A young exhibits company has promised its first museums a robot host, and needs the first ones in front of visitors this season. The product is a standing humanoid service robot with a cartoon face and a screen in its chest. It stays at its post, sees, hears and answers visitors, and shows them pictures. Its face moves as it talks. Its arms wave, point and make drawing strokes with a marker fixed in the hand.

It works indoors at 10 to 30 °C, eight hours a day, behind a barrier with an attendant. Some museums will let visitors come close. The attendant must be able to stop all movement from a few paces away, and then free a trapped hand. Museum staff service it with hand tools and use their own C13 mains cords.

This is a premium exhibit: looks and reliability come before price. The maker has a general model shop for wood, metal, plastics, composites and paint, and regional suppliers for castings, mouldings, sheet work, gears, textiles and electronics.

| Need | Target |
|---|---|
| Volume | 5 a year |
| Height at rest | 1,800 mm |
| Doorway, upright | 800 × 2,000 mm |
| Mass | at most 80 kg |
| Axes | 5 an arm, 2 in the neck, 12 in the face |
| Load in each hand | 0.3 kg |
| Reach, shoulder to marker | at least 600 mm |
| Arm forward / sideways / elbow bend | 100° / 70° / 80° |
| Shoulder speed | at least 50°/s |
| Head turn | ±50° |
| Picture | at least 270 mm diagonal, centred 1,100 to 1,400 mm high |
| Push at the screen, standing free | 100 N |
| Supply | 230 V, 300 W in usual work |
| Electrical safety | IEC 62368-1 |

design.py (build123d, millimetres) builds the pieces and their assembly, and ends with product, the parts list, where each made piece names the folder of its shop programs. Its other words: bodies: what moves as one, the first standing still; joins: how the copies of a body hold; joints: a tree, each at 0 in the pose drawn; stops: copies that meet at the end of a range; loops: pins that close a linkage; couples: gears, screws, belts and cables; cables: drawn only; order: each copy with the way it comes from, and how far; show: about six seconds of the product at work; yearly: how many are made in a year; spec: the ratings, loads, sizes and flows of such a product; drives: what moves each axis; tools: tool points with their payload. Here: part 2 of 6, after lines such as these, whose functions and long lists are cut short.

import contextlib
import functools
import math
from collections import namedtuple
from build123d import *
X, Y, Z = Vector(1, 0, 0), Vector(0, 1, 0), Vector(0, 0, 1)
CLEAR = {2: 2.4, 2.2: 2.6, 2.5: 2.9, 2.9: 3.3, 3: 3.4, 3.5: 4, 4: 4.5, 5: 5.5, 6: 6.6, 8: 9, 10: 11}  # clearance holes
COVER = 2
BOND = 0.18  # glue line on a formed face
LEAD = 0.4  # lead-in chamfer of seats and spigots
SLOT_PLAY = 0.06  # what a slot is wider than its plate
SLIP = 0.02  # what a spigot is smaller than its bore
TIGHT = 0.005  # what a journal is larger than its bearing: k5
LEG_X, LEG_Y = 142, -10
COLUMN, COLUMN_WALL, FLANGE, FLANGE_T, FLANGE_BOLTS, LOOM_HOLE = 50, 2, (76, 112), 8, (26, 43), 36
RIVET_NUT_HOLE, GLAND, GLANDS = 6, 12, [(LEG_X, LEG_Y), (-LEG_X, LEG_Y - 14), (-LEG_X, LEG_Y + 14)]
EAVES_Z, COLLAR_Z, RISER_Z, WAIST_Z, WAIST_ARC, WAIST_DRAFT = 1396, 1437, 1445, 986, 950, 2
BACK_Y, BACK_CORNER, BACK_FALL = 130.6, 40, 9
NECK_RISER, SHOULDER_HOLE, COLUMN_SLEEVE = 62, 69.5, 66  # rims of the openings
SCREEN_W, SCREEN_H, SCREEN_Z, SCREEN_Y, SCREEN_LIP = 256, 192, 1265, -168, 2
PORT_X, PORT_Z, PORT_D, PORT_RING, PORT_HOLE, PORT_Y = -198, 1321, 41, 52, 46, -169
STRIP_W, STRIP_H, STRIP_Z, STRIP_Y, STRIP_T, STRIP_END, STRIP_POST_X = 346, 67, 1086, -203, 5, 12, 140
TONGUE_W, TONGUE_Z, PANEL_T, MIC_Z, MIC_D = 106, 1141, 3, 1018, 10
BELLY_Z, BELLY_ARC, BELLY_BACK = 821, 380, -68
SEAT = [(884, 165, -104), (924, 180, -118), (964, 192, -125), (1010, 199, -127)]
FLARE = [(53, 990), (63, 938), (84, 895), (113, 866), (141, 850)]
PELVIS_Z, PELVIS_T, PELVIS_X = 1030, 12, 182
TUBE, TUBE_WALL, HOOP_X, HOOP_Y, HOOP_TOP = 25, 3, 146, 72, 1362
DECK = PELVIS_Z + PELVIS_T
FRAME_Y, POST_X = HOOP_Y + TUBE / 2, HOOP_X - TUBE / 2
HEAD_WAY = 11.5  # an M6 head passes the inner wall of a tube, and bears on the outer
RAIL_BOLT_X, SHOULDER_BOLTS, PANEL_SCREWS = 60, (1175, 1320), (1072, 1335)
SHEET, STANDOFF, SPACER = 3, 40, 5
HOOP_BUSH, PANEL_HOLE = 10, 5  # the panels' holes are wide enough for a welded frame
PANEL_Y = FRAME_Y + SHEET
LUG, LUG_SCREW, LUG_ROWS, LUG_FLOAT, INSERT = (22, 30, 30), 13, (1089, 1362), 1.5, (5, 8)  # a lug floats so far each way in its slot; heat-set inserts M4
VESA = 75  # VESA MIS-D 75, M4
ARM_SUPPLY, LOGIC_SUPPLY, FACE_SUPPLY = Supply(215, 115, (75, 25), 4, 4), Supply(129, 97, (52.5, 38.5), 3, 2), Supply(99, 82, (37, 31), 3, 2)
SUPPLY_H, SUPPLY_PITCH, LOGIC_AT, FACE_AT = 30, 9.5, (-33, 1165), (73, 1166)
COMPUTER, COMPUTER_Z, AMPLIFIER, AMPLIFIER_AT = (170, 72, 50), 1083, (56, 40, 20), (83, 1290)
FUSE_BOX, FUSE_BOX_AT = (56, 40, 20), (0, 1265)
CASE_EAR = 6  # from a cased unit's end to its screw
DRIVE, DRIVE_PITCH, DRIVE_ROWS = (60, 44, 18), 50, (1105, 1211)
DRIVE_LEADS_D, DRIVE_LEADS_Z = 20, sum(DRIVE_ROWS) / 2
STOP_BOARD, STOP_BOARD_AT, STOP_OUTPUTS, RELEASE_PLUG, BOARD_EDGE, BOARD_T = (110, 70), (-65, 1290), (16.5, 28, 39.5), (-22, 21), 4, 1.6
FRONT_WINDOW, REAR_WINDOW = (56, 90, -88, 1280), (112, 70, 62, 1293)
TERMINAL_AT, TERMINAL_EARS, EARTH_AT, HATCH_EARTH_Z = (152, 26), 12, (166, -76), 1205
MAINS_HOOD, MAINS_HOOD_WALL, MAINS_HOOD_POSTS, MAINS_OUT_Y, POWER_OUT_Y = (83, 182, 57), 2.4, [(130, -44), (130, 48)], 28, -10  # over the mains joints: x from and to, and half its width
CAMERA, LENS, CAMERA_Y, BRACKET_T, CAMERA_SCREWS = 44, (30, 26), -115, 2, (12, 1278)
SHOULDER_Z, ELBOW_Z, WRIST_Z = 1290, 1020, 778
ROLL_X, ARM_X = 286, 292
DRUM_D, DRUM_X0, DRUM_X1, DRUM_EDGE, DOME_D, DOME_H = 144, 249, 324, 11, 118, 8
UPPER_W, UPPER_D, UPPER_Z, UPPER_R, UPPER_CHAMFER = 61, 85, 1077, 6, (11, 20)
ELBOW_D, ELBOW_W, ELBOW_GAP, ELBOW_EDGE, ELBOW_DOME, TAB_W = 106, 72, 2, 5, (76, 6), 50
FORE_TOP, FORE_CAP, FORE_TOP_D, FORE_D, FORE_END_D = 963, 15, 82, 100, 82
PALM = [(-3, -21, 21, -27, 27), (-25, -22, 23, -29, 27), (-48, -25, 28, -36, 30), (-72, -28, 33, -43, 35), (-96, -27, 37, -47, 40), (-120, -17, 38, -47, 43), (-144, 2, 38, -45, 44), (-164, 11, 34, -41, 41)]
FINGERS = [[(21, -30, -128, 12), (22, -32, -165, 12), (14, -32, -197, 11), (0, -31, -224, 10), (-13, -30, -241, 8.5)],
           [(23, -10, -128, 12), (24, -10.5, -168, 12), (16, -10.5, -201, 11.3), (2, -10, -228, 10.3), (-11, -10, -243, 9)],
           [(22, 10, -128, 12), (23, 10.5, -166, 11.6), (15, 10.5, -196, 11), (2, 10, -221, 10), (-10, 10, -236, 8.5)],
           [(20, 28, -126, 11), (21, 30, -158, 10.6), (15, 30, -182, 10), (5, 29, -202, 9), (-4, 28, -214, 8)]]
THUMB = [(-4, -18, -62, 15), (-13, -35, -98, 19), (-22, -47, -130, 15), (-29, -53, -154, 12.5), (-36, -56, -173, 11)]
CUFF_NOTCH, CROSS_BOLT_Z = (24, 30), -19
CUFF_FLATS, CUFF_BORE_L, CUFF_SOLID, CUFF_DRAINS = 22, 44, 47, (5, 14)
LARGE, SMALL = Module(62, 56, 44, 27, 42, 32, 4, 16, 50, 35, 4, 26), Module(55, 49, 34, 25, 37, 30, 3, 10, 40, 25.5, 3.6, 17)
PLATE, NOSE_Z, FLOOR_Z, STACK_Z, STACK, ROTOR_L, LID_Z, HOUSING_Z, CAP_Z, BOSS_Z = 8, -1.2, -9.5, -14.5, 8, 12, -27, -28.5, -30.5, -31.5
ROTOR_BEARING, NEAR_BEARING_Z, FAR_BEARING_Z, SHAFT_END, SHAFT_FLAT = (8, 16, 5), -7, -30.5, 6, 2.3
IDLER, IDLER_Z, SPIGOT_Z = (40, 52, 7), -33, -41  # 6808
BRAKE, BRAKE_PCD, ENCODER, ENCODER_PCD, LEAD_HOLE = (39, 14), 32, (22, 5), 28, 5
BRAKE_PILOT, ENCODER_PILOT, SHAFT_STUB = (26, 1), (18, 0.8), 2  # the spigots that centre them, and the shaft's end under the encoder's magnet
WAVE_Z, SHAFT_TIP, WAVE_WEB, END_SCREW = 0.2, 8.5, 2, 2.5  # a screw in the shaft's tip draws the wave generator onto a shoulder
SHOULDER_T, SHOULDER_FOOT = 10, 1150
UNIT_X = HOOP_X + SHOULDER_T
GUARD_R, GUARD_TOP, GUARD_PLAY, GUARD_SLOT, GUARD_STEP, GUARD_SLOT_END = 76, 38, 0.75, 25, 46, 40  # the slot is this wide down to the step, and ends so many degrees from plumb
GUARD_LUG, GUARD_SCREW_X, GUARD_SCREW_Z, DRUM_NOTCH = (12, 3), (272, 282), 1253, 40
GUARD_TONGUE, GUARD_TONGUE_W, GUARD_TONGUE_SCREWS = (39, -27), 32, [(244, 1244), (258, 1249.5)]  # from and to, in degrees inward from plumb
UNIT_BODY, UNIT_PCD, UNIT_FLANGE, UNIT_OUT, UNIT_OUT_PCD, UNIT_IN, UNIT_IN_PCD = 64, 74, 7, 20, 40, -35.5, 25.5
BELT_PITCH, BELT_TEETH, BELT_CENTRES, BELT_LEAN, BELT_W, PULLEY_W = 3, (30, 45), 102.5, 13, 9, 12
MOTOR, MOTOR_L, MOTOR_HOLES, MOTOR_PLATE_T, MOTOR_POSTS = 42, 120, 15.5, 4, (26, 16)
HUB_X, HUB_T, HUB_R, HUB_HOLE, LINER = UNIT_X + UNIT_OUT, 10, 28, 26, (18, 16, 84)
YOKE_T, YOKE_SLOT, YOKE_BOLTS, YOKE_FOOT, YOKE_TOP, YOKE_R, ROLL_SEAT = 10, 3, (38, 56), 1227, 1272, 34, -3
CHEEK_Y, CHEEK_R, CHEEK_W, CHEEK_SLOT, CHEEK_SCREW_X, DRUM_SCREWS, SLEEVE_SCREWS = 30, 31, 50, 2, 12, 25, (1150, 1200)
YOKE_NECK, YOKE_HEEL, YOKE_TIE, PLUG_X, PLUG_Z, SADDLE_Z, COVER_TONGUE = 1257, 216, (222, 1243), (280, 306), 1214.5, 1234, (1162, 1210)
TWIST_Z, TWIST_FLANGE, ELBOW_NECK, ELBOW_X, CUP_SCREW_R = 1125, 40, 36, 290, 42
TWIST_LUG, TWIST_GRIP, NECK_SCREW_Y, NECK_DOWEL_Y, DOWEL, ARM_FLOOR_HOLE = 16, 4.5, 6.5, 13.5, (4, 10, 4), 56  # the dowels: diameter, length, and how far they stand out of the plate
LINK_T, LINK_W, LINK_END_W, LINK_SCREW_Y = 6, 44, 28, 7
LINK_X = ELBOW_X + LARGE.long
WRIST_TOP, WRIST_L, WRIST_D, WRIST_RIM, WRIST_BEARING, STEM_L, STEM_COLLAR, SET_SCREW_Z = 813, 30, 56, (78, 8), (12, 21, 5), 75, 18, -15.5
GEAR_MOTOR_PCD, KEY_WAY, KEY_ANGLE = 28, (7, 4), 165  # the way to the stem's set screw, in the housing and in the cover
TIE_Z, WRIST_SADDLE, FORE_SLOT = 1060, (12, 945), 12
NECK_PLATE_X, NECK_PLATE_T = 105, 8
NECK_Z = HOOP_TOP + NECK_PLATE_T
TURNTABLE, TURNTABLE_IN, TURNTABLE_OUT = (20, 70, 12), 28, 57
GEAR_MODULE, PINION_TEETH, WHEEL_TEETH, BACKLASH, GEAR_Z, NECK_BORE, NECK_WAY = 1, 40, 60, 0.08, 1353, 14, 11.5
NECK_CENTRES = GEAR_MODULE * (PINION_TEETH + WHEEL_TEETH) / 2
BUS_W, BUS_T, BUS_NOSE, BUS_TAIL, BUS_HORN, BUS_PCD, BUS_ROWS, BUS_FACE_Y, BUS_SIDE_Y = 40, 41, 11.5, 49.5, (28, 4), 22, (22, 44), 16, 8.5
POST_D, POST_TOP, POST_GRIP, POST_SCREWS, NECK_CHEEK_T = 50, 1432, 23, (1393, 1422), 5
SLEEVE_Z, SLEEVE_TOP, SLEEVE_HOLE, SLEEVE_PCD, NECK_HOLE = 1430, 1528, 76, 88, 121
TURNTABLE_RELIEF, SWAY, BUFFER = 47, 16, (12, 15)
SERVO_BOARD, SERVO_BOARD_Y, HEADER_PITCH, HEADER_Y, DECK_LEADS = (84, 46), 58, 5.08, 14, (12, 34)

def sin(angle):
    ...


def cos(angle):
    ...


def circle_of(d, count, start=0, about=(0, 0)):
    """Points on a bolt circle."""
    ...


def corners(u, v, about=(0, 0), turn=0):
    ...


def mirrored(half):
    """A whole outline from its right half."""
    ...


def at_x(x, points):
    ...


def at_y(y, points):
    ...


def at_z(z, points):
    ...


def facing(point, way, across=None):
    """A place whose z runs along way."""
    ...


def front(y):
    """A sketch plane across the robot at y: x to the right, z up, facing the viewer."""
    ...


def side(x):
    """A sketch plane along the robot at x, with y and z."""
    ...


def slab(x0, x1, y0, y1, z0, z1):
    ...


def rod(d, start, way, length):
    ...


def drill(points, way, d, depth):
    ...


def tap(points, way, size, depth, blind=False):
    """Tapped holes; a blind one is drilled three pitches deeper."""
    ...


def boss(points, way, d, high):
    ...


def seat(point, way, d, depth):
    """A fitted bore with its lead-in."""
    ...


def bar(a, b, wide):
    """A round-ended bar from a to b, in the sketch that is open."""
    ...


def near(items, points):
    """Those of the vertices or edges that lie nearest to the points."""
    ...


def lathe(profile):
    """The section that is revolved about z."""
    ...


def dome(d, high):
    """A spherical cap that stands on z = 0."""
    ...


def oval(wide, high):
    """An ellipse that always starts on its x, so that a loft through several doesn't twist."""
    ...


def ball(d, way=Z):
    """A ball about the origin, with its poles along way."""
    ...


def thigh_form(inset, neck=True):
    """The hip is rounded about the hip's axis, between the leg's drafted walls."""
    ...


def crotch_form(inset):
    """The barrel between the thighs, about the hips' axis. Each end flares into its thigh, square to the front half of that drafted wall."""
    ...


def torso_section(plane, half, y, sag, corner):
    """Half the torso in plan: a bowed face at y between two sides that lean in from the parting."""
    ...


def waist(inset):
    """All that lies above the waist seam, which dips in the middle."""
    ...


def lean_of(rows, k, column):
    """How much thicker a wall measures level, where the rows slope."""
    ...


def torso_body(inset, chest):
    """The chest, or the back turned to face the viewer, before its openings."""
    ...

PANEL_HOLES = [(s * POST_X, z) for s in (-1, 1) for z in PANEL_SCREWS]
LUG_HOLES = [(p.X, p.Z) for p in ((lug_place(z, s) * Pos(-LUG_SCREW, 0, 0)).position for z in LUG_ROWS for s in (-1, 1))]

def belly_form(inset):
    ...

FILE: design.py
@functools.cache
def make_right_seat_cover():
    """It closes the hips under the back shell, and is built facing the viewer like it."""
    wall = COVER + 0.5
    with BuildPart() as cover:
        for inset, mode in ((0, Mode.ADD), (wall, Mode.SUBTRACT)):
            with BuildPart(mode=mode):
                loft([torso_section(Plane.XY.offset(z), half - inset * lean_of(SEAT, k, 1), y + inset * lean_of(SEAT, k, 2), 0, BACK_CORNER - inset) for k, (z, half, y) in enumerate(SEAT)])
                add(waist(-inset - BOND), mode=Mode.SUBTRACT)
                add(slab(BOND - inset, 250, -250, -BOND + inset, SEAT[0][0] + 1 + inset, DECK), mode=Mode.INTERSECT)
        add(Pos(LEG_X, -LEG_Y, 0) * thigh_form(-0.8, False), mode=Mode.SUBTRACT)
        add(Pos(0, -LEG_Y, 0) * crotch_form(-0.8), mode=Mode.SUBTRACT)
        add(slab(LEG_X - COLUMN_SLEEVE / 2 - 4, LEG_X + COLUMN_SLEEVE / 2 + 4, -BACK_Y / 2, 1, 0, DECK), mode=Mode.SUBTRACT)
    return cover.part


def make_left_seat_cover():
    with BuildPart() as cover:
        add(mirror(make_right_seat_cover(), Plane.YZ, mode=Mode.PRIVATE))
    return cover.part


def overlay(form, outline, thick):
    """A panel bonded on the front of a form."""
    with BuildPart() as panel:
        extrude(front(-100) * outline, amount=150, dir=-Y)
        add(Pos(0, -BOND - thick, 0) * form, mode=Mode.INTERSECT)
        add(Pos(0, -BOND, 0) * form, mode=Mode.SUBTRACT)
    return panel.part


FLARE_SLANT = Rot(0, 58, 0)  # it is built slanted, as it stands in the printer


def make_belly_flare():
    tip, top = FLARE[-1], WAIST_Z - 2
    with BuildSketch() as outline:
        with BuildLine():
            for s in (-1, 1):
                Spline([(s * x, z) for x, z in FLARE])
            Line((-FLARE[0][0], FLARE[0][1]), FLARE[0])
            ThreePointArc((-tip[0], tip[1]), (0, BELLY_Z), tip)
        make_face()
        with Locations((0, top + WAIST_ARC)):
            Circle(WAIST_ARC, mode=Mode.SUBTRACT)
    with BuildPart() as flare:
        add(FLARE_SLANT * overlay(belly_form(0), outline.sketch, PANEL_T))
    return flare.part


def make_chest_tongue():
    half, shoulder = TONGUE_W / 2, STRIP_Z + STRIP_H / 2 - 1
    with BuildSketch() as outline:
        with BuildLine():
            Polyline((-half, shoulder), (-half, WAIST_Z + 5), (half, WAIST_Z + 5), (half, shoulder))
            ThreePointArc((half, shoulder), (0, TONGUE_Z), (-half, shoulder))
        make_face()
        with Locations((0, MIC_Z)):
            Circle(MIC_D / 2 + 0.1, mode=Mode.SUBTRACT)
    return overlay(torso_body(0, True), outline.sketch, PANEL_T)


def make_chest_strip():
    x, z = STRIP_W / 2 - STRIP_END, STRIP_H / 2
    with BuildPart() as strip:
        with BuildSketch(Plane((0, STRIP_Y, STRIP_Z), x_dir=X, z_dir=-Y)) as outline:
            with BuildLine():
                for s in (-1, 1):
                    Line((-x, s * z), (x, s * z))
                    ThreePointArc((s * x, -z), (s * STRIP_W / 2, 0), (s * x, z))
            make_face()
            fillet(outline.vertices(), 8)
        extrude(amount=STRIP_T)
    return strip.part


def make_strip_post():
    with BuildPart() as post:
        boss([(STRIP_POST_X, STRIP_Y + 0.1, STRIP_Z)], Y, 14, 25)
        add(Pos(0, -BOND / 2, 0) * torso_body(0, True), mode=Mode.SUBTRACT)
        add(Pos(0, -BOND / 2, 2 * STRIP_Z) * Rot(0, 180, 0) * torso_body(0, True), mode=Mode.SUBTRACT)
    return post.part


def make_port_ring():
    with BuildSketch() as outline:
        with Locations((PORT_X, PORT_Z)):
            Circle(PORT_RING / 2)
    with BuildPart() as port:
        boss([(PORT_X, PORT_Y + 8, PORT_Z)], -Y, PORT_HOLE - 0.6, 40)
        add(Pos(0, -1, 0) * torso_body(0, True), mode=Mode.INTERSECT)
        add(overlay(torso_body(0, True), outline.sketch, COVER))
        drill([(PORT_X, PORT_Y + 2, PORT_Z)], -Y, PORT_D + 0.2, 40)
        drill([(PORT_X, PORT_Y + 8, PORT_Z)], -Y, PORT_D - 4, 40)
    return port.part


# ---------------------------------------------------------------- Frame

RAIL_BOLTS = corners(RAIL_BOLT_X, HOOP_Y)
TERMINAL_HOLES = [(TERMINAL_AT[0], TERMINAL_AT[1] + s * TERMINAL_EARS) for s in (-1, 1)]


def make_pelvis_plate():
    with BuildPart() as plate:
        with BuildSketch(Plane.XY.offset(PELVIS_Z)):
            RectangleRounded(2 * PELVIS_X, 2 * FRAME_Y, 8)
            RectangleRounded(110, 80, 12, mode=Mode.SUBTRACT)
        extrude(amount=PELVIS_T)
        tap(at_z(DECK, [p for x in (-LEG_X, LEG_X) for p in corners(*FLANGE_BOLTS, (x, LEG_Y))]), -Z, 8, PELVIS_T)
        tap(at_z(DECK, RAIL_BOLTS), -Z, 6, PELVIS_T)
        tap(at_z(DECK, TERMINAL_HOLES), -Z, 2.5, 7, True)
        tap(at_z(DECK, [EARTH_AT, (-EARTH_AT[0], -EARTH_AT[1]), *MAINS_HOOD_POSTS]), -Z, 4, PELVIS_T)
        tap(at_z(DECK, GLANDS), -Z, GLAND, PELVIS_T)
        drill(at_z(DECK, corners(*ARM_SUPPLY.holes)), -Z, CLEAR[4], PELVIS_T)
    return plate.part


HOOD_OUT_Z = DECK + SUPPLY_H + 4  # where leads leave the mains hood, over the arm supply


def make_mains_hood():
    """It shuts in the gland, the terminal strip, the bare cores and the arm supply's terminals. The leads leave by notches, so that it lifts off."""
    (x0, x1, half), wall, roof = MAINS_HOOD, MAINS_HOOD_WALL, DECK + STANDOFF
    with BuildPart() as hood:
        for inset, top, mode in ((0, roof + wall, Mode.ADD), (wall, roof, Mode.SUBTRACT)):
            with BuildSketch(Plane(((x0 + x1) / 2, 0, DECK + 0.3))):
                RectangleRounded(x1 - x0 - 2 * inset, 2 * (half - inset), 5 - inset)
            extrude(amount=top - DECK - 0.3, mode=mode)
        add(slab(0, ARM_SUPPLY.long / 2 + 0.3, -FRAME_Y, FRAME_Y, DECK, DECK + SUPPLY_H + 0.3), mode=Mode.SUBTRACT)
        add([slab(x0, x0 + wall, y - 3.6, y + 3.6, DECK, HOOD_OUT_Z + 3.6) for y in (MAINS_OUT_Y, POWER_OUT_Y)], mode=Mode.SUBTRACT)
        add(slab(EARTH_AT[0] - 1.5, EARTH_AT[0] + 1.5, -half, wall - half, DECK, DECK + 4.5), mode=Mode.SUBTRACT)
        drill(at_z(roof, MAINS_HOOD_POSTS), Z, CLEAR[4], wall)
    return hood.part


def mitred_tube(long):
    """A side of a hoop along x, its long wall at +z."""
    with BuildPart() as tube:
        with BuildSketch(Plane.YZ):
            Rectangle(TUBE, TUBE)
            Rectangle(TUBE - 2 * TUBE_WALL, TUBE - 2 * TUBE_WALL, mode=Mode.SUBTRACT)
        extrude(amount=long / 2, both=True)
        with BuildSketch(Plane.XZ):
            Polygon(*mirrored([(long / 2 - TUBE, -TUBE / 2), (long / 2, TUBE / 2)]), align=None)
        extrude(amount=TUBE, both=True, mode=Mode.INTERSECT)
    return tube.part


HOOP_Z, HOOP_H = (DECK + HOOP_TOP) / 2, HOOP_TOP - DECK


def make_hoop_rail():
    with BuildPart() as rail:
        add(mitred_tube(2 * HOOP_X))
        drill([(s * RAIL_BOLT_X, 0, TUBE / 2) for s in (-1, 1)], -Z, CLEAR[6], TUBE_WALL)
        drill([(s * RAIL_BOLT_X, 0, -TUBE / 2) for s in (-1, 1)], Z, HEAD_WAY, TUBE_WALL)
    return rail.part


def make_hoop_upright():
    """Its x runs up."""
    with BuildPart() as upright:
        add(mitred_tube(HOOP_H))
        drill([(z - HOOP_Z, 0, TUBE / 2) for z in SHOULDER_BOLTS], -Z, CLEAR[6], TUBE_WALL)
        drill([(z - HOOP_Z, 0, -TUBE / 2) for z in SHOULDER_BOLTS], Z, HEAD_WAY, TUBE_WALL)
        drill([(z - HOOP_Z, -TUBE / 2, 0) for z in PANEL_SCREWS], Y, HOOP_BUSH, TUBE)
    return upright.part


def hoop_bush_profile():
    return [(0, 0), (HOOP_BUSH - 0.1, 0, 1.5), (HOOP_BUSH - 0.1, -TUBE, 1.5), (0, -TUBE)]


def make_hoop_bush():
    """It passes through an upright and gives a panel's screw a full thread; the welds in its chamfers are dressed flush."""
    with BuildPart() as bush:
        revolve(lathe(hoop_bush_profile()), Axis.Z)
        tap([(0, 0, 0)], -Z, 4, 8, True)
    return bush.part


def case_holes(size, at, upright=False):
    """The two screws of a cased unit."""
    reach = size[0] / 2 + CASE_EAR
    return [(at[0], at[1] + s * reach) if upright else (at[0] + s * reach, at[1]) for s in (-1, 1)]


def board_holes(size, at=(0, 0)):
    return corners(size[0] / 2 - BOARD_EDGE, size[1] / 2 - BOARD_EDGE, at)


VESA_HOLES = corners(VESA / 2, VESA / 2, (0, SCREEN_Z))
LOGIC_HOLES, FACE_HOLES = corners(*LOGIC_SUPPLY.holes, LOGIC_AT), corners(*FACE_SUPPLY.holes, FACE_AT, 90)
CAMERA_HOLES = [(PORT_X + s * CAMERA_SCREWS[0], CAMERA_SCREWS[1]) for s in (-1, 1)]
DRIVES = [(k * DRIVE_PITCH, z) for z in DRIVE_ROWS for k in range(-2, 3)]


def make_front_panel():
    (_, _), (low_x, low_z), (_, _), (high_x, high_z) = LUG_HOLES
    with BuildPart() as panel:
        with BuildSketch(front(-FRAME_Y)) as outline:
            Polygon(*mirrored([(HOOP_X, DECK + 2), (HOOP_X, low_z - 20), (low_x + 7, low_z - 12), (low_x + 12, low_z + 12), (HOOP_X, low_z + 30), (HOOP_X, 1250), (high_x + 9, 1266), (high_x + 9, high_z + 12), (HOOP_X + 30, high_z + 12), (HOOP_X, HOOP_TOP - 2)]), align=None)
            fillet(outline.vertices(), 4)
            with Locations(FRONT_WINDOW[2:]):
                RectangleRounded(*FRONT_WINDOW[:2], 10, mode=Mode.SUBTRACT)
            with Locations(*LUG_HOLES):
                SlotCenterToCenter(2 * LUG_FLOAT, CLEAR[4], mode=Mode.SUBTRACT)
        extrude(amount=SHEET)
        drill(at_y(-FRAME_Y, PANEL_HOLES), -Y, PANEL_HOLE, SHEET)
        drill(at_y(-FRAME_Y, VESA_HOLES), -Y, CLEAR[4], SHEET)
        drill(at_y(-FRAME_Y, LOGIC_HOLES + FACE_HOLES), -Y, CLEAR[3], SHEET)
        tap(at_y(-FRAME_Y, case_holes(COMPUTER, (0, COMPUTER_Z)) + case_holes(AMPLIFIER, AMPLIFIER_AT) + case_holes(FUSE_BOX, FUSE_BOX_AT) + CAMERA_HOLES), -Y, 3, SHEET)
    return panel.part


def make_drive_panel():
    with BuildPart() as panel:
        with BuildSketch(front(PANEL_Y)):
            with Locations((0, sum(PANEL_SCREWS) / 2)):
                RectangleRounded(2 * HOOP_X, PANEL_SCREWS[1] - PANEL_SCREWS[0] + TUBE, 6)
            with Locations(REAR_WINDOW[2:]):
                RectangleRounded(*REAR_WINDOW[:2], 10, mode=Mode.SUBTRACT)
            with Locations(*[(x, DRIVE_LEADS_Z) for x, z in DRIVES[:5]]):
                Circle(DRIVE_LEADS_D / 2, mode=Mode.SUBTRACT)
        extrude(amount=SHEET)
        drill(at_y(FRAME_Y, PANEL_HOLES), Y, PANEL_HOLE, SHEET)
        tap(at_y(FRAME_Y, [p for at in DRIVES for p in case_holes(DRIVE, at, True)] + board_holes(STOP_BOARD, STOP_BOARD_AT)), Y, 3, SHEET)
    return panel.part


def angle_section(t, first, second):
    """A sheet bent through 90 degrees at a radius of its thickness; the outer corner is the origin."""
    with BuildSketch() as section:
        Polygon((0, 0), (first, 0), (first, t), (t, t), (t, second), (0, second), align=None)
        fillet(near(section.vertices(), [(t, t)]), t)
        fillet(near(section.vertices(), [(0, 0)]), 2 * t)
    return section.sketch


CAMERA_SHELF = (-PANEL_Y - CAMERA_Y + 16, PORT_Z - CAMERA / 2 - CAMERA_SCREWS[1] + 8)  # its two legs
CAMERA_SHELF_W = 40
TRIPOD = 6.35  # 1/4-20 UNC


def make_camera_bracket():
    top = PORT_Z - CAMERA / 2
    with BuildPart() as bracket:
        extrude(Plane((PORT_X, -PANEL_Y, top), x_dir=-Y, z_dir=X) * angle_section(BRACKET_T, *CAMERA_SHELF), amount=CAMERA_SHELF_W / 2, both=True)
        drill([(PORT_X, CAMERA_Y, top)], -Z, 7, BRACKET_T)
        drill(at_y(-PANEL_Y, CAMERA_HOLES), -Y, CLEAR[3], BRACKET_T)
    return bracket.part


def bare_board(size):
    with BuildPart() as board:
        with BuildSketch():
            RectangleRounded(*size, 2)
        extrude(amount=BOARD_T)
        drill(at_z(0, board_holes(size)), Z, 3.2, BOARD_T)
    return board.part


def make_stop_board():
    return bare_board(STOP_BOARD)


def make_servo_board():
    return bare_board(SERVO_BOARD)


# ---------------------------------------------------------------- Joint modules: housing, cap and rotor shaft, about z

def housing_profile(m):
    """The nose sits in the mounting plate; the stator is bonded against the step in the bore."""
    bearing = ROTOR_BEARING[1]
    return [(bearing - 3, NOSE_Z), (m.nose - SLIP, NOSE_Z, LEAD), (m.nose - SLIP, -PLATE), (m.d, -PLATE, LEAD), (m.d, HOUSING_Z, LEAD), (m.stator + 0.05, HOUSING_Z, LEAD),
            (m.stator + 0.05, STACK_Z), (m.stator - 2.2, STACK_Z), (m.stator - 2.2, FLOOR_Z), (bearing, FLOOR_Z, LEAD), (bearing, NEAR_BEARING_Z + ROTOR_BEARING[2]), (bearing - 3, NEAR_BEARING_Z + ROTOR_BEARING[2])]


def module_bolts(m):
    return circle_of(m.pcd, 6, 30)


LEAD_Z = (FLOOR_Z + STACK_Z) / 2 - 1


def motor_housing(m):
    with BuildPart() as housing:
        revolve(lathe(housing_profile(m)), Axis.Z)
        drill(at_z(-PLATE, module_bolts(m)), -Z, CLEAR[3], -HOUSING_Z - PLATE)
        drill([(m.d / 2, 0, LEAD_Z)], -X, LEAD_HOLE, (m.d - m.stator) / 2 + 2)
    return housing.part


def make_large_motor_housing():
    return motor_housing(LARGE)


def make_small_motor_housing():
    return motor_housing(SMALL)


def cap_profile(m, braked=False):
    """The braked cap runs on into a spigot for the far cheek's bearing. A last, short spigot centres the brake or the encoder."""
    bearing, hub_z = ROTOR_BEARING[1], FAR_BEARING_Z + ROTOR_BEARING[2] + 0.2
    outside = [(IDLER[0] + 3, CAP_Z), (IDLER[0] + 3, IDLER_Z), (IDLER[0], IDLER_Z), (IDLER[0], SPIGOT_Z, LEAD)] if braked else [(ENCODER_PCD + 6, CAP_Z), (ENCODER_PCD + 6, BOSS_Z)]
    (pilot, long), face = BRAKE_PILOT if braked else ENCODER_PILOT, outside[-1][1]
    return [(bearing, hub_z, LEAD), (bearing + 6, hub_z), (bearing + 6, LID_Z), (m.stator, LID_Z, LEAD), (m.stator, HOUSING_Z), (m.d, HOUSING_Z), (m.d, CAP_Z, LEAD), *outside,
            (pilot - SLIP, face), (pilot - SLIP, face - long, 0.3), (bearing - 3, face - long), (bearing - 3, FAR_BEARING_Z - 0.1), (bearing, FAR_BEARING_Z - 0.1)]


def motor_cap(m, braked=False):
    with BuildPart() as cap:
        revolve(lathe(cap_profile(m, braked)), Axis.Z)
        drill(at_z(CAP_Z, module_bolts(m)), Z, CLEAR[3], HOUSING_Z - CAP_Z)
        if braked:
            tap(at_z(SPIGOT_Z, circle_of(BRAKE_PCD, 2)), Z, 2.5, 8, True)
        else:
            tap(at_z(BOSS_Z, circle_of(ENCODER_PCD, 2, 90)), Z, 2, LID_Z - BOSS_Z)
    return cap.part


def make_roll_motor_cap():
    return motor_cap(LARGE, True)


def make_elbow_motor_cap():
    return motor_cap(LARGE)


def make_twist_motor_cap():
    return motor_cap(SMALL)


ROTOR_Z, FLAT_Z = STACK_Z - STACK / 2 + ROTOR_L / 2, WAVE_Z + 0.8
BRAKE_Z = SPIGOT_Z - BRAKE[1]


def shaft_tail(braked):
    return (BRAKE_Z if braked else BOSS_Z) - SHAFT_STUB


def shaft_profile(m, braked=False):
    journal, wide, end = ROTOR_BEARING[0] + TIGHT, ROTOR_BEARING[2], SHAFT_END - SLIP
    collar = ROTOR_BEARING[0] + 2
    return [(0, SHAFT_TIP), (end, SHAFT_TIP, LEAD), (end, WAVE_Z), (journal, WAVE_Z, 0.3), (journal, NEAR_BEARING_Z), (collar, NEAR_BEARING_Z), (collar, ROTOR_Z + 1.5),
            (m.rotor + 2, ROTOR_Z + 1.5), (m.rotor + 2, ROTOR_Z), (m.rotor - 0.03, ROTOR_Z), (m.rotor - 0.03, ROTOR_Z - ROTOR_L, LEAD), (collar, ROTOR_Z - ROTOR_L), (collar, FAR_BEARING_Z + wide),
            (journal, FAR_BEARING_Z + wide), (journal, FAR_BEARING_Z - 0.5, LEAD), (end, FAR_BEARING_Z - 0.5), (end, shaft_tail(braked), LEAD), (0, shaft_tail(braked))]


def shaft_flats(braked):
    """From and to: the flat that turns the wave generator, and the one that the brake holds."""
    return [(FLAT_Z, SHAFT_TIP)] + [(shaft_tail(True), SPIGOT_Z)] * braked


def rotor_shaft(m, braked=False):
    with BuildPart() as shaft:
        revolve(lathe(shaft_profile(m, braked)), Axis.Z)
        add([slab(SHAFT_FLAT, SHAFT_END, -SHAFT_END, SHAFT_END, *span) for span in shaft_flats(braked)], mode=Mode.SUBTRACT)
        tap([(0, 0, SHAFT_TIP)], -Z, END_SCREW, 7, True)
    return shaft.part


def make_roll_rotor_shaft():
    return rotor_shaft(LARGE, True)


def make_elbow_rotor_shaft():
    return rotor_shaft(LARGE)


def make_twist_rotor_shaft():
    return rotor_shaft(SMALL)


# ---------------------------------------------------------------- Shoulder and arm

AXLE = (0, SHOULDER_Z)  # y and z of the pitch axis
MOTOR_AT = (BELT_CENTRES * sin(BELT_LEAN), SHOULDER_Z - BELT_CENTRES * cos(BELT_LEAN))
MOTOR_POST_HOLES = corners(*MOTOR_POSTS, MOTOR_AT, BELT_LEAN)
MOTOR_X = HOOP_X - STANDOFF - MOTOR_PLATE_T
SHOULDER_HOLES = [(s * HOOP_Y, z) for s in (-1, 1) for z in SHOULDER_BOLTS]
UNIT_HOLES, HUB_HOLES = circle_of(UNIT_PCD, 6, 0, AXLE), [p for p in circle_of(UNIT_OUT_PCD, 12, 0, AXLE) if abs(p[0]) > YOKE_T / 2]
YOKE_HOLES = [(0, SHOULDER_Z - r) for r in YOKE_BOLTS]


def make_shoulder_plate():
    with BuildPart() as plate:
        with BuildSketch(side(HOOP_X)):
            with Locations((0, (SHOULDER_FOOT + 1345) / 2)):
                RectangleRounded(2 * FRAME_Y, 1345 - SHOULDER_FOOT, 8)
        extrude(amount=SHOULDER_T)
        seat((UNIT_X, *AXLE), -X, UNIT_BODY + SLIP, SHOULDER_T)
        tap(at_x(UNIT_X, UNIT_HOLES), -X, 3, SHOULDER_T)
        tap(at_x(UNIT_X, SHOULDER_HOLES), -X, 6, SHOULDER_T)
        tap(at_x(UNIT_X, MOTOR_POST_HOLES), -X, 4, SHOULDER_T)
    return plate.part


def make_motor_plate():
    """Its slots let the belt be tensioned."""
    with BuildPart() as plate:
        with BuildSketch():
            RectangleRounded(2 * MOTOR_POSTS[0] + 10, 2 * MOTOR_POSTS[1] + 20, 5)
            Circle(11.2, mode=Mode.SUBTRACT)
            with Locations(*corners(*MOTOR_POSTS)):
                SlotCenterToCenter(4, CLEAR[4], rotation=90, mode=Mode.SUBTRACT)
        extrude(amount=MOTOR_PLATE_T)
        drill(at_z(0, corners(MOTOR_HOLES, MOTOR_HOLES)), Z, CLEAR[3], MOTOR_PLATE_T)
    return plate.part


YOKE_X = HUB_X + HUB_T - YOKE_SLOT


def make_shoulder_flange():
    with BuildPart() as flange:
        with BuildSketch(side(HUB_X)) as outline:
            with Locations(AXLE):
                Circle(HUB_R)
            bar(AXLE, (0, YOKE_FOOT + 10), HUB_R)
            fillet([v for v in outline.vertices() if abs(abs(v.X) - HUB_R / 2) < 0.01 and v.Y > YOKE_FOOT + 20], 8)
        extrude(amount=HUB_T)
        add(slab(YOKE_X, YOKE_X + HUB_T, -(YOKE_T + SLOT_PLAY) / 2, (YOKE_T + SLOT_PLAY) / 2, 0, SHOULDER_Z), mode=Mode.SUBTRACT)
        seat((HUB_X + HUB_T, *AXLE), -X, HUB_HOLE, HUB_T)
        drill(at_x(HUB_X, HUB_HOLES), X, CLEAR[3], HUB_T)
        drill(at_x(HUB_X, YOKE_HOLES), X, CLEAR[5], HUB_T)
    return flange.part


def liner_profile():
    outer, bore, long = LINER
    return [(bore, 0, 1.5), (HUB_HOLE - 2 * SLIP, 0), (HUB_HOLE - 2 * SLIP, -8, LEAD), (outer, -8), (outer, -long, LEAD), (bore, -long, LEAD)]


def make_cable_liner():
    """It keeps the arm's cables off the reducer's hollow input shaft, and is bonded into the flange."""
    with BuildPart() as liner:
        revolve(lathe(liner_profile()), Axis.Z)
    return liner.part


ROLL = (ROLL_X, SHOULDER_Z)  # x and z of the roll axis


def make_shoulder_yoke():
    """Cranked, so that it passes under the drum's rim however far the arm is raised."""
    with BuildPart() as yoke:
        with BuildSketch(front(YOKE_T / 2)) as outline:
            Polygon((YOKE_X, YOKE_FOOT), (YOKE_HEEL, YOKE_FOOT), circle_of(2 * YOKE_R, 1, 293, ROLL)[0], ROLL, (256, 1278), (216, YOKE_NECK), (204, YOKE_NECK), (191, YOKE_TOP), (YOKE_X, YOKE_TOP), align=None)
            with Locations(ROLL):
                Circle(YOKE_R)
            fillet(near(outline.vertices(), [(YOKE_HEEL, YOKE_FOOT), (253, 1277), (216, YOKE_NECK), (204, YOKE_NECK), (191, YOKE_TOP)]), 8)
        extrude(amount=YOKE_T)
        drill(at_y(-YOKE_T / 2, [ROLL]), Y, LARGE.d + 1, ROLL_SEAT + YOKE_T / 2)
        seat((ROLL_X, ROLL_SEAT, SHOULDER_Z), Y, LARGE.nose, PLATE)
        drill(at_y(ROLL_SEAT, circle_of(LARGE.pcd, 6, 0, ROLL)), Y, CLEAR[3], PLATE)
        tap(at_x(YOKE_X, YOKE_HOLES), X, 5, 11, True)
        drill(at_y(-YOKE_T / 2, [YOKE_TIE]), Y, 4, YOKE_T)
        tap(at_y(-YOKE_T / 2, GUARD_TONGUE_SCREWS), Y, 3, YOKE_T)
    return yoke.part


DRUM_HOLES = corners(CHEEK_Y + PLATE / 2, DRUM_SCREWS, AXLE)
SLEEVE_HOLES = [(s * (CHEEK_Y + PLATE / 2), z) for s in (-1, 1) for z in SLEEVE_SCREWS]
CHEEK_X = ROLL_X + CHEEK_R
GUARD_HOLES = [(x, GUARD_SCREW_Z) for x in GUARD_SCREW_X]
CHEEK_HOLES = [(ARM_X + s * CHEEK_SCREW_X, TWIST_Z + PLATE / 2) for s in (-1, 1)]
TWIST_OUT_Z = TWIST_Z - SMALL.long
ROLL_OUT_HOLES = circle_of(LARGE.out_pcd, 6, 30, ROLL)


def cheek(s):
    """A side of the upper arm, s = -1 in front; the twist plate sits in its slot."""
    with BuildPart() as plate:
        with BuildSketch(front(s * CHEEK_Y)) as outline:
            inner, foot, top = CHEEK_X - CHEEK_W, TWIST_Z - PLATE, SHOULDER_Z + CHEEK_R
            Polygon((inner, foot), (CHEEK_X, foot), (CHEEK_X, top), (ROLL_X, top), (inner, SHOULDER_Z), align=None)
            with Locations(ROLL):
                Circle(CHEEK_R)
            fillet([v for v in outline.vertices() if abs(v.X - inner) < 0.01 and v.Y > foot + 1], 8)
            fillet(near(outline.vertices(), [(inner, foot), (CHEEK_X, foot), (CHEEK_X, top)]), 2)
        extrude(amount=PLATE, dir=s * Y)
        add(slab(0, 400, 0, s * (CHEEK_Y + CHEEK_SLOT), TWIST_Z - SLOT_PLAY / 2, TWIST_Z + PLATE + SLOT_PLAY / 2), mode=Mode.SUBTRACT)
        drill(at_y(s * CHEEK_Y, CHEEK_HOLES), s * Y, CLEAR[4], PLATE)
        tap(at_y(s * CHEEK_Y, GUARD_HOLES), s * Y, 3, PLATE)
        tap(at_x(CHEEK_X, [p for p in DRUM_HOLES + SLEEVE_HOLES if p[0] * s > 0]), -X, 3, 8, True)
    return plate.part


def make_drive_cheek():
    with BuildPart() as plate:
        add(cheek(-1))
        seat((ROLL_X, -CHEEK_Y, SHOULDER_Z), -Y, LARGE.pilot + SLIP, PLATE)
        drill(at_y(-CHEEK_Y, ROLL_OUT_HOLES), -Y, CLEAR[4], PLATE)
    return plate.part


def make_idle_cheek():
    with BuildPart() as plate:
        add(cheek(1))
        seat((ROLL_X, CHEEK_Y, SHOULDER_Z), Y, IDLER[1], IDLER[2])
        drill(at_y(CHEEK_Y, [ROLL]), Y, IDLER[1] - 3, PLATE)
    return plate.part


TWIST = (ARM_X, 0)  # x and y of the arm's own axis


def make_twist_plate():
    """Its corners are cut away for the cables."""
    reach = CHEEK_Y + CHEEK_SLOT
    with BuildPart() as plate:
        with BuildSketch(Plane((*TWIST, TWIST_Z))) as outline:
            Circle(SMALL.d / 2)
            Rectangle(2 * CHEEK_SCREW_X + 12, 2 * reach)
            fillet([v for v in outline.vertices() if 1 < abs(v.Y) < reach - 1], 4)
        extrude(amount=PLATE)
        seat((*TWIST, TWIST_Z + PLATE), -Z, SMALL.nose, PLATE)
        drill(at_z(TWIST_Z, circle_of(SMALL.pcd, 6, 30, TWIST)), Z, CLEAR[3], PLATE)
        for s in (-1, 1):
            tap(at_y(s * reach, CHEEK_HOLES), -s * Y, 4, 11, True)
    return plate.part


TWIST_OUT_HOLES = circle_of(SMALL.out_pcd, 6)

LUG_X, LUG_Z = ELBOW_X - ARM_X, -PLATE - TWIST_LUG / 2  # the face of the flange's lug and its row of holes, from the twist's output
NECK_HOLES, NECK_DOWELS = [[(s * y, TWIST_OUT_Z + LUG_Z) for s in (-1, 1)] for y in (NECK_SCREW_Y, NECK_DOWEL_Y)]
NECK_TOP = TWIST_OUT_Z - PLATE - 0.5


def twist_flange_profile():
    return [(0, 0), (TWIST_FLANGE, 0, LEAD), (TWIST_FLANGE, -PLATE - TWIST_LUG, LEAD), (0, -PLATE - TWIST_LUG)]


def make_twist_flange():
    """About the twist's output. Half of it runs on as a lug, against which the elbow plate is dowelled and bolted."""
    on_lug = lambda points: [(LUG_X, y, LUG_Z) for y, z in points]
    with BuildPart() as flange:
        revolve(lathe(twist_flange_profile()), Axis.Z)
        add(slab(-TWIST_FLANGE, LUG_X, -TWIST_FLANGE, TWIST_FLANGE, -PLATE - TWIST_LUG, -PLATE), mode=Mode.SUBTRACT)
        seat((0, 0, 0), -Z, SMALL.pilot + SLIP, 3)
        drill(at_z(0, TWIST_OUT_HOLES), -Z, CLEAR[3], TWIST_GRIP)
        drill(at_z(-TWIST_GRIP, TWIST_OUT_HOLES), -Z, 6, PLATE + TWIST_LUG)
        tap(on_lug(NECK_HOLES), X, 5, 9, True)
        drill(on_lug(NECK_DOWELS), X, DOWEL[0] + SLIP, DOWEL[2] + 0.5)
    return flange.part


ELBOW = (0, ELBOW_Z)  # y and z of the elbow's axis
INNER_CUP_HOLES, OUTER_CUP_HOLES = circle_of(2 * CUP_SCREW_R, 2, 0, ELBOW), circle_of(2 * CUP_SCREW_R - 4, 2, 90, ELBOW)


def make_elbow_plate():
    with BuildPart() as plate:
        with BuildSketch(side(ELBOW_X - PLATE)) as outline:
            with Locations(ELBOW):
                Circle(LARGE.d / 2 + 1)
                Rectangle(ELBOW_NECK, NECK_TOP - ELBOW_Z, align=(Align.CENTER, Align.MIN))
            bar(*INNER_CUP_HOLES, 11)
            fillet([v for v in outline.vertices() if abs(math.dist((v.X, v.Y), ELBOW) - LARGE.d / 2 - 1) < 0.01], 4)
        extrude(amount=PLATE)
        seat((ELBOW_X, *ELBOW), -X, LARGE.nose, PLATE)
        drill(at_x(ELBOW_X, circle_of(LARGE.pcd, 6, 0, ELBOW)), -X, CLEAR[3], PLATE)
        tap(at_x(ELBOW_X, INNER_CUP_HOLES), -X, 3, PLATE)
        drill(at_x(ELBOW_X, NECK_HOLES), -X, CLEAR[5], PLATE)
        drill(at_x(ELBOW_X, NECK_DOWELS), -X, DOWEL[0], PLATE)
    return plate.part


RIM_TOP = WRIST_TOP - WRIST_L + WRIST_RIM[1]
LINK_HOLES = [(s * LINK_SCREW_Y, WRIST_TOP - 6) for s in (-1, 1)]
ELBOW_OUT_HOLES = circle_of(LARGE.out_pcd, 6, 30, ELBOW)


def make_forearm_link():
    with BuildPart() as link:
        with BuildSketch(side(LINK_X)) as outline:
            Polygon(*mirrored([(LINK_END_W / 2, RIM_TOP), (LINK_W / 2, FORE_TOP), (LINK_W / 2, ELBOW_Z + 15), (7, ELBOW_Z + CUP_SCREW_R + 5)]), align=None)
            fillet(outline.vertices().group_by(Axis.Y)[-1], 5)
        extrude(amount=LINK_T)
        seat((LINK_X, *ELBOW), X, LARGE.pilot + SLIP, LINK_T)
        drill(at_x(LINK_X, ELBOW_OUT_HOLES + LINK_HOLES), X, CLEAR[4], LINK_T)
        tap(at_x(LINK_X, OUTER_CUP_HOLES), X, 3, LINK_T)
    return link.part


WRIST_BEARINGS = (-3 - WRIST_BEARING[2], 2 - WRIST_L)  # their undersides, from the gear motor's face
WRIST_FLAT = LINK_X - ARM_X
COVER_SCREWS, TO_KEY = range(45, 360, 90), Vector(cos(KEY_ANGLE), sin(KEY_ANGLE))


def wrist_profile():
    rim, race = WRIST_RIM, WRIST_BEARING[1]
    return [(22 + SLIP, 0, LEAD), (WRIST_D, 0, LEAD), (WRIST_D, rim[1] - WRIST_L), (rim[0], rim[1] - WRIST_L, LEAD), (rim[0], -WRIST_L, LEAD), (race - 3, -WRIST_L), (race - 3, WRIST_BEARINGS[1]), (race + SLIP, WRIST_BEARINGS[1]), (race + SLIP, -2.8, 0.3), (22 + SLIP, -2.8)]


def make_wrist_housing():
    """About the gear motor's face. The set screw goes in through its side, once stem and motor are both seated."""
    with BuildPart() as housing:
        revolve(lathe(wrist_profile()), Axis.Z)
        add(slab(WRIST_FLAT, WRIST_D, -WRIST_D, WRIST_D, WRIST_RIM[1] - WRIST_L, 0), mode=Mode.SUBTRACT)
        drill(at_z(0, circle_of(GEAR_MOTOR_PCD, 4, 45)), -Z, CLEAR[3], WRIST_L)
        drill([(0, 0, SET_SCREW_Z)], TO_KEY, KEY_WAY[0], WRIST_D)
        tap([(WRIST_FLAT, y, z - WRIST_TOP) for y, z in LINK_HOLES], -X, 4, 7.5, True)
        for angle in COVER_SCREWS:
            way = Vector(cos(angle), sin(angle))
            tap([way * WRIST_RIM[0] / 2 + Z * (WRIST_RIM[1] / 2 - WRIST_L)], -way, 3, 7, True)
    return housing.part


def stem_profile():
    """The collar's steps touch the inner rings only."""
    d, step, free = WRIST_BEARING[0] + TIGHT, WRIST_BEARING[0] + 2.5, WRIST_BEARING[0] - 0.1
    high, low, top = WRIST_BEARINGS[0], WRIST_BEARINGS[1] + WRIST_BEARING[2], WRIST_BEARINGS[0] + WRIST_BEARING[2]
    return [(8, top, LEAD), (d, top, LEAD), (d, high), (step, high), (step, high - 1), (STEM_COLLAR, high - 1), (STEM_COLLAR, low + 1), (step, low + 1), (step, low), (d, low),
            (d, -WRIST_L), (free, -WRIST_L - 1), (free, top - STEM_L, 1), (0, top - STEM_L), (0, -23), (8, -23)]


def make_wrist_stem():
    with BuildPart() as stem:
        revolve(lathe(stem_profile()), Axis.Z)
        tap([(STEM_COLLAR / 2, 0, SET_SCREW_Z)], -X, 4, STEM_COLLAR / 2 - 2)
        drill([(0, -WRIST_D, WRIST_Z + CROSS_BOLT_Z - WRIST_TOP)], Y, 4.1, 2 * WRIST_D)
    return stem.part


@functools.cache
def drum_form(inset):
    with BuildPart() as form:
        boss([(DRUM_X0 + inset, *AXLE)], X, DRUM_D - 2 * inset, DRUM_X1 - DRUM_X0 - 2 * inset)
        fillet(form.edges().filter_by(GeomType.CIRCLE), DRUM_EDGE - inset)
        add(facing((DRUM_X1 - inset, *AXLE), X) * dome(DOME_D, DOME_H))
    return form.part


SUNK = (6.6, 3)  # counterbore for an M3 head in a cover, and the floor under it


def cover_bosses(x, points, way, form, long):
    """Bosses from a plate at x out to a cover's wall, each with a sunk M3 screw."""
    add([rod(SUNK[0] + 3.4, p, way, long) & form for p in at_x(x, points)])
    drill(at_x(x, points), way, CLEAR[3], long)
    drill(at_x(x + way.X * SUNK[1], points), way, SUNK[0], long)


def make_shoulder_drum():
    with BuildPart() as drum:
        add(drum_form(0))
        add(drum_form(COVER), mode=Mode.SUBTRACT)
        drill([(DRUM_X0, *AXLE)], X, DRUM_D - 2 * DRUM_EDGE, COVER + 1)
        add(slab(DRUM_X0, CHEEK_X + 0.5, COVER - UPPER_D / 2, UPPER_D / 2 - COVER, 0, SHOULDER_Z - DRUM_NOTCH), mode=Mode.SUBTRACT)
        cover_bosses(CHEEK_X, DRUM_HOLES, X, drum_form(COVER / 2), 20)
    return drum.part


def about_roll(r, angle):
    """x and z of a point so many degrees inward from plumb under the roll axis."""
    return (ROLL_X - r * sin(angle), SHOULDER_Z - r * cos(angle))


def roll_ball(r):
    return Pos(ROLL_X, 0, SHOULDER_Z) * ball(2 * r, Y)


def make_shoulder_guard():
    """A ball's skirt on the upper arm, about the point where pitch and roll axes meet. It slides out of the torso as the arm rises, so that the gap under the drum never opens."""
    half, wall, slot = UPPER_D / 2 - COVER - 0.3, ARM_X - UPPER_W / 2 - 0.3, YOKE_T / 2 + GUARD_PLAY
    with BuildPart() as guard:
        add(slab(0, DRUM_X0 - 0.3, -GUARD_R, GUARD_R, 0, SHOULDER_Z + GUARD_TOP))
        add(slab(0, wall, -half, half, 0, SHOULDER_Z - DRUM_NOTCH - 0.3))  # it fills the drum's notch
        add(roll_ball(GUARD_R - COVER), mode=Mode.SUBTRACT)
        for s in (-1, 1):
            with BuildSketch(front(s * (CHEEK_Y + PLATE))):
                bar((ROLL_X - GUARD_R, GUARD_SCREW_Z), GUARD_HOLES[-1], GUARD_LUG[0])
            extrude(amount=GUARD_LUG[1], dir=s * Y)
            drill(at_y(s * (CHEEK_Y + PLATE), GUARD_HOLES), s * Y, CLEAR[3], GUARD_LUG[1])
        add(roll_ball(GUARD_R), mode=Mode.INTERSECT)
        add(slab(0, ROLL_X, -GUARD_SLOT / 2, GUARD_SLOT / 2, SHOULDER_Z - GUARD_STEP, 2 * SHOULDER_Z), mode=Mode.SUBTRACT)
        with BuildSketch(front(0)):
            Polygon(ROLL, about_roll(2 * GUARD_R, 90), about_roll(2 * GUARD_R, GUARD_SLOT_END), align=None)
        extrude(amount=slot, both=True, mode=Mode.SUBTRACT)
    return guard.part


def make_guard_tongue():
    """It stays on the yoke, just inside the guard, and closes the guard's slot where that comes out of the torso."""
    outer, (inward, outward) = GUARD_R - COVER - GUARD_PLAY, GUARD_TONGUE
    with BuildPart() as tongue:
        with BuildSketch(front(0)):
            Polygon(ROLL, about_roll(2 * GUARD_R, inward), about_roll(2 * GUARD_R, outward), align=None)
        extrude(amount=GUARD_TONGUE_W / 2, both=True)
        add(roll_ball(outer - COVER), mode=Mode.SUBTRACT)
        with BuildSketch(front(YOKE_T / 2)):
            Polygon(about_roll(GUARD_R, inward), about_roll(2 * GUARD_R, 0), about_roll(GUARD_R, outward), *[(x, z + 5) for x, z in reversed(GUARD_TONGUE_SCREWS)], align=None)
            with Locations(*GUARD_TONGUE_SCREWS):
                Circle(5)
        extrude(amount=SHEET, dir=Y)
        add(roll_ball(outer), mode=Mode.INTERSECT)
        drill(at_y(YOKE_T / 2, GUARD_TONGUE_SCREWS), Y, CLEAR[3], SHEET)
    return tongue.part


@functools.cache
def upper_arm_shell():
    with BuildPart() as cover:
        for inset, mode in ((0, Mode.ADD), (COVER, Mode.SUBTRACT)):
            with BuildPart(mode=mode) as lump:
                with BuildSketch(side(ARM_X)):
                    half, z, (bevel, rise) = UPPER_D / 2 - inset, UPPER_Z + inset, (UPPER_CHAMFER[0] - 0.4 * inset, UPPER_CHAMFER[1] - 0.75 * inset)
                    Polygon(*mirrored([(half - bevel, z), (half, z + rise), (half, SHOULDER_Z - 45)]), align=None)
                extrude(amount=UPPER_W / 2 - inset, both=True)
                fillet([e for e in lump.edges() if abs(e.center().X - ARM_X) > 1 and abs(e.center().Y) > half - bevel], UPPER_R - inset)
        add(drum_form(-0.5), mode=Mode.SUBTRACT)
        drill([(*TWIST, UPPER_Z)], Z, ARM_FLOOR_HOLE, COVER)
        boss(at_x(CHEEK_X, SLEEVE_HOLES), X, 8, ARM_X + UPPER_W / 2 - 1 - CHEEK_X)
        drill(at_x(CHEEK_X, SLEEVE_HOLES), X, CLEAR[3], 10)
        drill(at_x(CHEEK_X + SUNK[1], SLEEVE_HOLES), X, SUNK[0] - 0.4, 10)
    return cover.part


def make_upper_arm_cover():
    """The half on the drive cheek; its tongue keeps the lid's inner wall in line."""
    wall = ARM_X - UPPER_W / 2 + COVER
    with BuildPart() as cover:
        add(upper_arm_shell())
        split(bisect_by=front(-0.1))  # the seam lies on the arm's flanks
        add(slab(wall - 0.5, wall + 1.6, -6, -0.1, *COVER_TONGUE))
        add(slab(wall + 0.1, wall + 1.6, -6, 4, *COVER_TONGUE))
    return cover.part


def make_upper_arm_lid():
    """The half on the idle cheek. With two screws out, either half comes off and lays open the plugs of twist, elbow and wrist."""
    with BuildPart() as lid:
        add(upper_arm_shell())
        split(bisect_by=front(0.1), keep=Keep.BOTTOM)
    return lid.part


@functools.cache
def cup_form(inset, s):
    """An elbow disc: s is -1 for the upper arm's, 1 for the forearm's."""
    face = ARM_X + s * (ELBOW_W / 2 - inset)
    with BuildPart() as form:
        boss([(face, *ELBOW)], -s * X, ELBOW_D - 2 * inset, (ELBOW_W - ELBOW_GAP) / 2 - inset)
        fillet(near(form.faces(), [(face, *ELBOW)])[0].edges(), ELBOW_EDGE - inset)
        add(facing((face, *ELBOW), s * X) * dome(*ELBOW_DOME))
    return form.part


def make_inner_elbow_cup():
    with BuildPart() as cup:
        add(cup_form(0, -1))
        add(cup_form(COVER, -1), mode=Mode.SUBTRACT)
        add(slab(ARM_X - 20, ARM_X, -ELBOW_NECK / 2 - 7, ELBOW_NECK / 2 + 7, ELBOW_Z + 40, UPPER_Z), mode=Mode.SUBTRACT)
        cover_bosses(ELBOW_X - PLATE, INNER_CUP_HOLES, -X, cup_form(COVER / 2, -1), 35)
    return cup.part


def make_outer_elbow_cup():
    seam, edge = ARM_X + ELBOW_GAP / 2, LINK_X + LINK_T + COVER + 0.5
    with BuildPart() as cup:
        add(cup_form(0, 1))
        add(slab(seam, edge, -TAB_W / 2, TAB_W / 2, FORE_TOP + 0.5, ELBOW_Z))
        add(cup_form(COVER, 1), mode=Mode.SUBTRACT)
        add(slab(seam, edge - COVER, COVER - TAB_W / 2, TAB_W / 2 - COVER, FORE_TOP, ELBOW_Z), mode=Mode.SUBTRACT)
        cover_bosses(LINK_X + LINK_T, OUTER_CUP_HOLES, X, cup_form(COVER / 2, 1), 15)
    return cup.part


COVER_SEAT = WRIST_RIM[0] / 2 + 2.2


def make_forearm_cover():
    shoulder, fit = FORE_TOP - FORE_CAP, WRIST_RIM[0] + 0.4
    with BuildPart() as cover:
        revolve(lathe([(0, FORE_TOP), (FORE_TOP_D, FORE_TOP), (FORE_D, shoulder), (FORE_END_D, WRIST_Z), (fit, WRIST_Z), (fit, RIM_TOP), (FORE_D - 2 * COVER, shoulder - 0.5), (FORE_TOP_D - COVER, FORE_TOP - COVER), (0, FORE_TOP - COVER)]), Axis.Z)
        fillet([e for e in cover.edges().filter_by(GeomType.CIRCLE) if round(2 * e.radius) in (FORE_TOP_D, FORE_D) and e.center().Z > RIM_TOP], 3)
        add(slab(WRIST_FLAT - FORE_SLOT, WRIST_FLAT + LINK_T + 0.4, -LINK_W / 2 - 0.4, LINK_W / 2 + 0.4, shoulder + 5, FORE_TOP), mode=Mode.SUBTRACT)  # for the link and the wrist's cable
        for angle in COVER_SCREWS:
            way, z = Vector(cos(angle), sin(angle)), Z * (RIM_TOP - WRIST_RIM[1] / 2)
            drill([z], way, CLEAR[3], FORE_D)
            drill([z + way * COVER_SEAT], way, SUNK[0], FORE_D)
        drill([(0, 0, WRIST_TOP + SET_SCREW_Z)], TO_KEY, KEY_WAY[1], FORE_D)  # for a key to the set screw, on the side of the thigh
    return cover.part


def palm_form(inset, rows):
    with BuildPart() as form:
        loft([Pos((x0 + x1) / 2, (y0 + y1) / 2, z) * Rot(0, 0, 90) * oval(y1 - y0 - 2 * inset, x1 - x0 - 2 * inset) for z, x0, x1, y0, y1 in rows])
    return form.part


def digit(rows):
    """A finger through round sections, closed by a domed tip."""
    points, tip = [Vector(row[:3]) for row in rows], rows[-1][3]
    places = [facing(p, (points[min(k + 1, len(rows) - 1)] - points[max(k - 1, 0)]).normalized()) for k, p in enumerate(points)]
    with BuildPart() as finger:
        for place, row in zip(places, rows):
            with BuildSketch(Plane(place)):
                Circle(row[3])
        loft()
        add(places[-1] * dome(2 * tip, 0.9 * tip))
    return finger.part


@functools.cache
def make_left_hand():
    """About the wrist. The cuff is solid round the stem, and the cross bolt is reached through two notches in it; the hollow palm drains through it."""
    (notch_w, notch_h), (drain, drain_x) = CUFF_NOTCH, CUFF_DRAINS
    with BuildPart() as room:
        add(palm_form(COVER + 1, PALM[:-2]))
        split(bisect_by=Plane.XY.offset(-CUFF_SOLID), keep=Keep.BOTTOM)
    with BuildPart() as hand:
        add(palm_form(0, PALM))
        for rows in (*FINGERS, THUMB):
            add(digit(rows))
        add(room.part, mode=Mode.SUBTRACT)
        for s in (-1, 1):
            with BuildSketch(front(s * CUFF_FLATS / 2)):
                SlotOverall(2 * notch_h, notch_w, rotation=90)
            extrude(amount=40, dir=s * Y, mode=Mode.SUBTRACT)
        drill([(0, 0, 0)], -Z, WRIST_BEARING[0] + 0.1, CUFF_BORE_L)
        drill([(s * drain_x, 0, 0) for s in (-1, 1)], -Z, drain, CUFF_SOLID + 1)
        drill([(0, -CUFF_FLATS, CROSS_BOLT_Z)], Y, 4.2, 2 * CUFF_FLATS)
    return hand.part


def make_right_hand():
    """Mirrored fore and aft, as the right arm is the left one turned round."""
    with BuildPart() as hand:
        add(mirror(make_left_hand(), Plane.XZ, mode=Mode.PRIVATE))
    return hand.part


# ---------------------------------------------------------------- Neck

PINION_AT = (NECK_CENTRES, 0)
TURN_SERVO_HOLES = [(NECK_CENTRES + x, s * BUS_FACE_Y) for x in BUS_ROWS for s in (-1, 1)]
SLEEVE_HOLES_TOP = circle_of(SLEEVE_PCD, 3, 60)
NECK_HUB = TURNTABLE_IN + 6


def make_neck_plate():
    with BuildPart() as plate:
        with BuildSketch(Plane.XY.offset(HOOP_TOP)):
            Polygon(*mirrored([(RAIL_BOLT_X + 12, -FRAME_Y), (NECK_PLATE_X, -25), (NECK_PLATE_X, 25), (RAIL_BOLT_X + 12, FRAME_Y)]), align=None)
            Circle(TURNTABLE_RELIEF / 2, mode=Mode.SUBTRACT)  # only the outer ring lies on the plate
            with Locations(PINION_AT):
                Circle(BUS_HORN[0] / 2 + 1, mode=Mode.SUBTRACT)
        extrude(amount=NECK_PLATE_T)
        tap(at_z(NECK_Z, RAIL_BOLTS), -Z, 6, NECK_PLATE_T)
        tap(at_z(NECK_Z, circle_of(TURNTABLE_OUT, 6, 30)), -Z, 3, NECK_PLATE_T)
        tap(at_z(NECK_Z, SLEEVE_HOLES_TOP), -Z, 4, NECK_PLATE_T)
        drill(at_z(NECK_Z, TURN_SERVO_HOLES), -Z, CLEAR[2.5], NECK_PLATE_T)
    return plate.part


GEAR_W = 7


def tip_d(teeth):
    return GEAR_MODULE * (teeth + 2)


def tooth_gaps(teeth):
    """The gaps of an involute spur gear, 20 degrees, with a tooth on +x."""
    pitch_r = GEAR_MODULE * teeth / 2
    base, root = pitch_r * cos(20), pitch_r - 1.25 * GEAR_MODULE
    involute = lambda r: math.degrees(math.sqrt(max(r * r / base ** 2 - 1, 0)) - math.acos(min(base / r, 1)))
    half = lambda r: 90 / teeth + math.degrees(BACKLASH / 2 / pitch_r) + involute(r) - involute(pitch_r)
    flank = [(r * cos(half(r)), r * sin(half(r))) for r in (root, pitch_r, pitch_r + 1.2 * GEAR_MODULE)]
    other = [(x, -y) for x, y in flank]
    with BuildSketch() as gap:
        with BuildLine():
            ThreePointArc(*flank)
            ThreePointArc(*other)
            Line(flank[0], other[0])
            Line(flank[-1], other[-1])
        make_face()
    return Sketch([Rot(0, 0, 360 * (k + 0.5) / teeth) * gap.face() for k in range(teeth)])


def wheel_profile():
    tip, bore = tip_d(WHEEL_TEETH), TURNTABLE[0] - SLIP
    return [(NECK_BORE, NECK_Z + 3, 1), (bore, NECK_Z + 3, LEAD), (bore, NECK_Z), (NECK_HUB, NECK_Z), (NECK_HUB, GEAR_Z + GEAR_W), (tip, GEAR_Z + GEAR_W), (tip, GEAR_Z), (NECK_BORE, GEAR_Z, 1)]


def make_neck_wheel():
    with BuildPart() as wheel:
        revolve(lathe(wheel_profile()), Axis.Z)
        extrude(Pos(0, 0, GEAR_Z) * tooth_gaps(WHEEL_TEETH), amount=GEAR_W, dir=Z, mode=Mode.SUBTRACT)
        drill(at_z(GEAR_Z, circle_of(TURNTABLE_IN, 3, 30)), Z, CLEAR[3], NECK_Z - GEAR_Z)
    return wheel.part


def pinion_profile():
    top, tip = NECK_Z - BUS_HORN[1], tip_d(PINION_TEETH)
    return [(10, top), (BUS_HORN[0], top, LEAD), (BUS_HORN[0], GEAR_Z + GEAR_W), (tip, GEAR_Z + GEAR_W), (tip, GEAR_Z), (10, GEAR_Z)]


def make_neck_pinion():
    with BuildPart() as pinion:
        revolve(lathe(pinion_profile()), Axis.Z)
        extrude(Pos(0, 0, GEAR_Z) * tooth_gaps(PINION_TEETH), amount=GEAR_W, dir=Z, mode=Mode.SUBTRACT)
        drill(at_z(GEAR_Z, circle_of(BUS_PCD, 4)), Z, CLEAR[2.5], NECK_Z - GEAR_Z)
    return pinion.part


POST_Z = NECK_Z + TURNTABLE[2]


def post_profile():
    bore = TURNTABLE[0] - SLIP
    return [(NECK_BORE, POST_TOP, 1), (POST_D, POST_TOP, LEAD), (POST_D, POST_Z + 2, LEAD), (NECK_HUB, POST_Z + 2), (NECK_HUB, POST_Z), (bore, POST_Z), (bore, POST_Z - 3, LEAD), (NECK_BORE, POST_Z - 3, 1)]


def make_neck_post():
    with BuildPart() as post:
        revolve(lathe(post_profile()), Axis.Z)
        for s in (-1, 1):
            add(slab(s * BUS_W / 2, s * POST_D, -POST_D, POST_D, POST_Z, POST_TOP), mode=Mode.SUBTRACT)
            tap([(s * BUS_W / 2, 0, z) for z in POST_SCREWS], -s * X, 4, 8, True)
        drill(at_z(POST_TOP, circle_of(TURNTABLE_IN, 3, 90)), -Z, CLEAR[3], POST_TOP - POST_Z)
        drill(at_z(POST_TOP, circle_of(TURNTABLE_IN, 3, 90)), -Z, 6.5, POST_TOP - POST_Z - POST_GRIP)
    return post.part
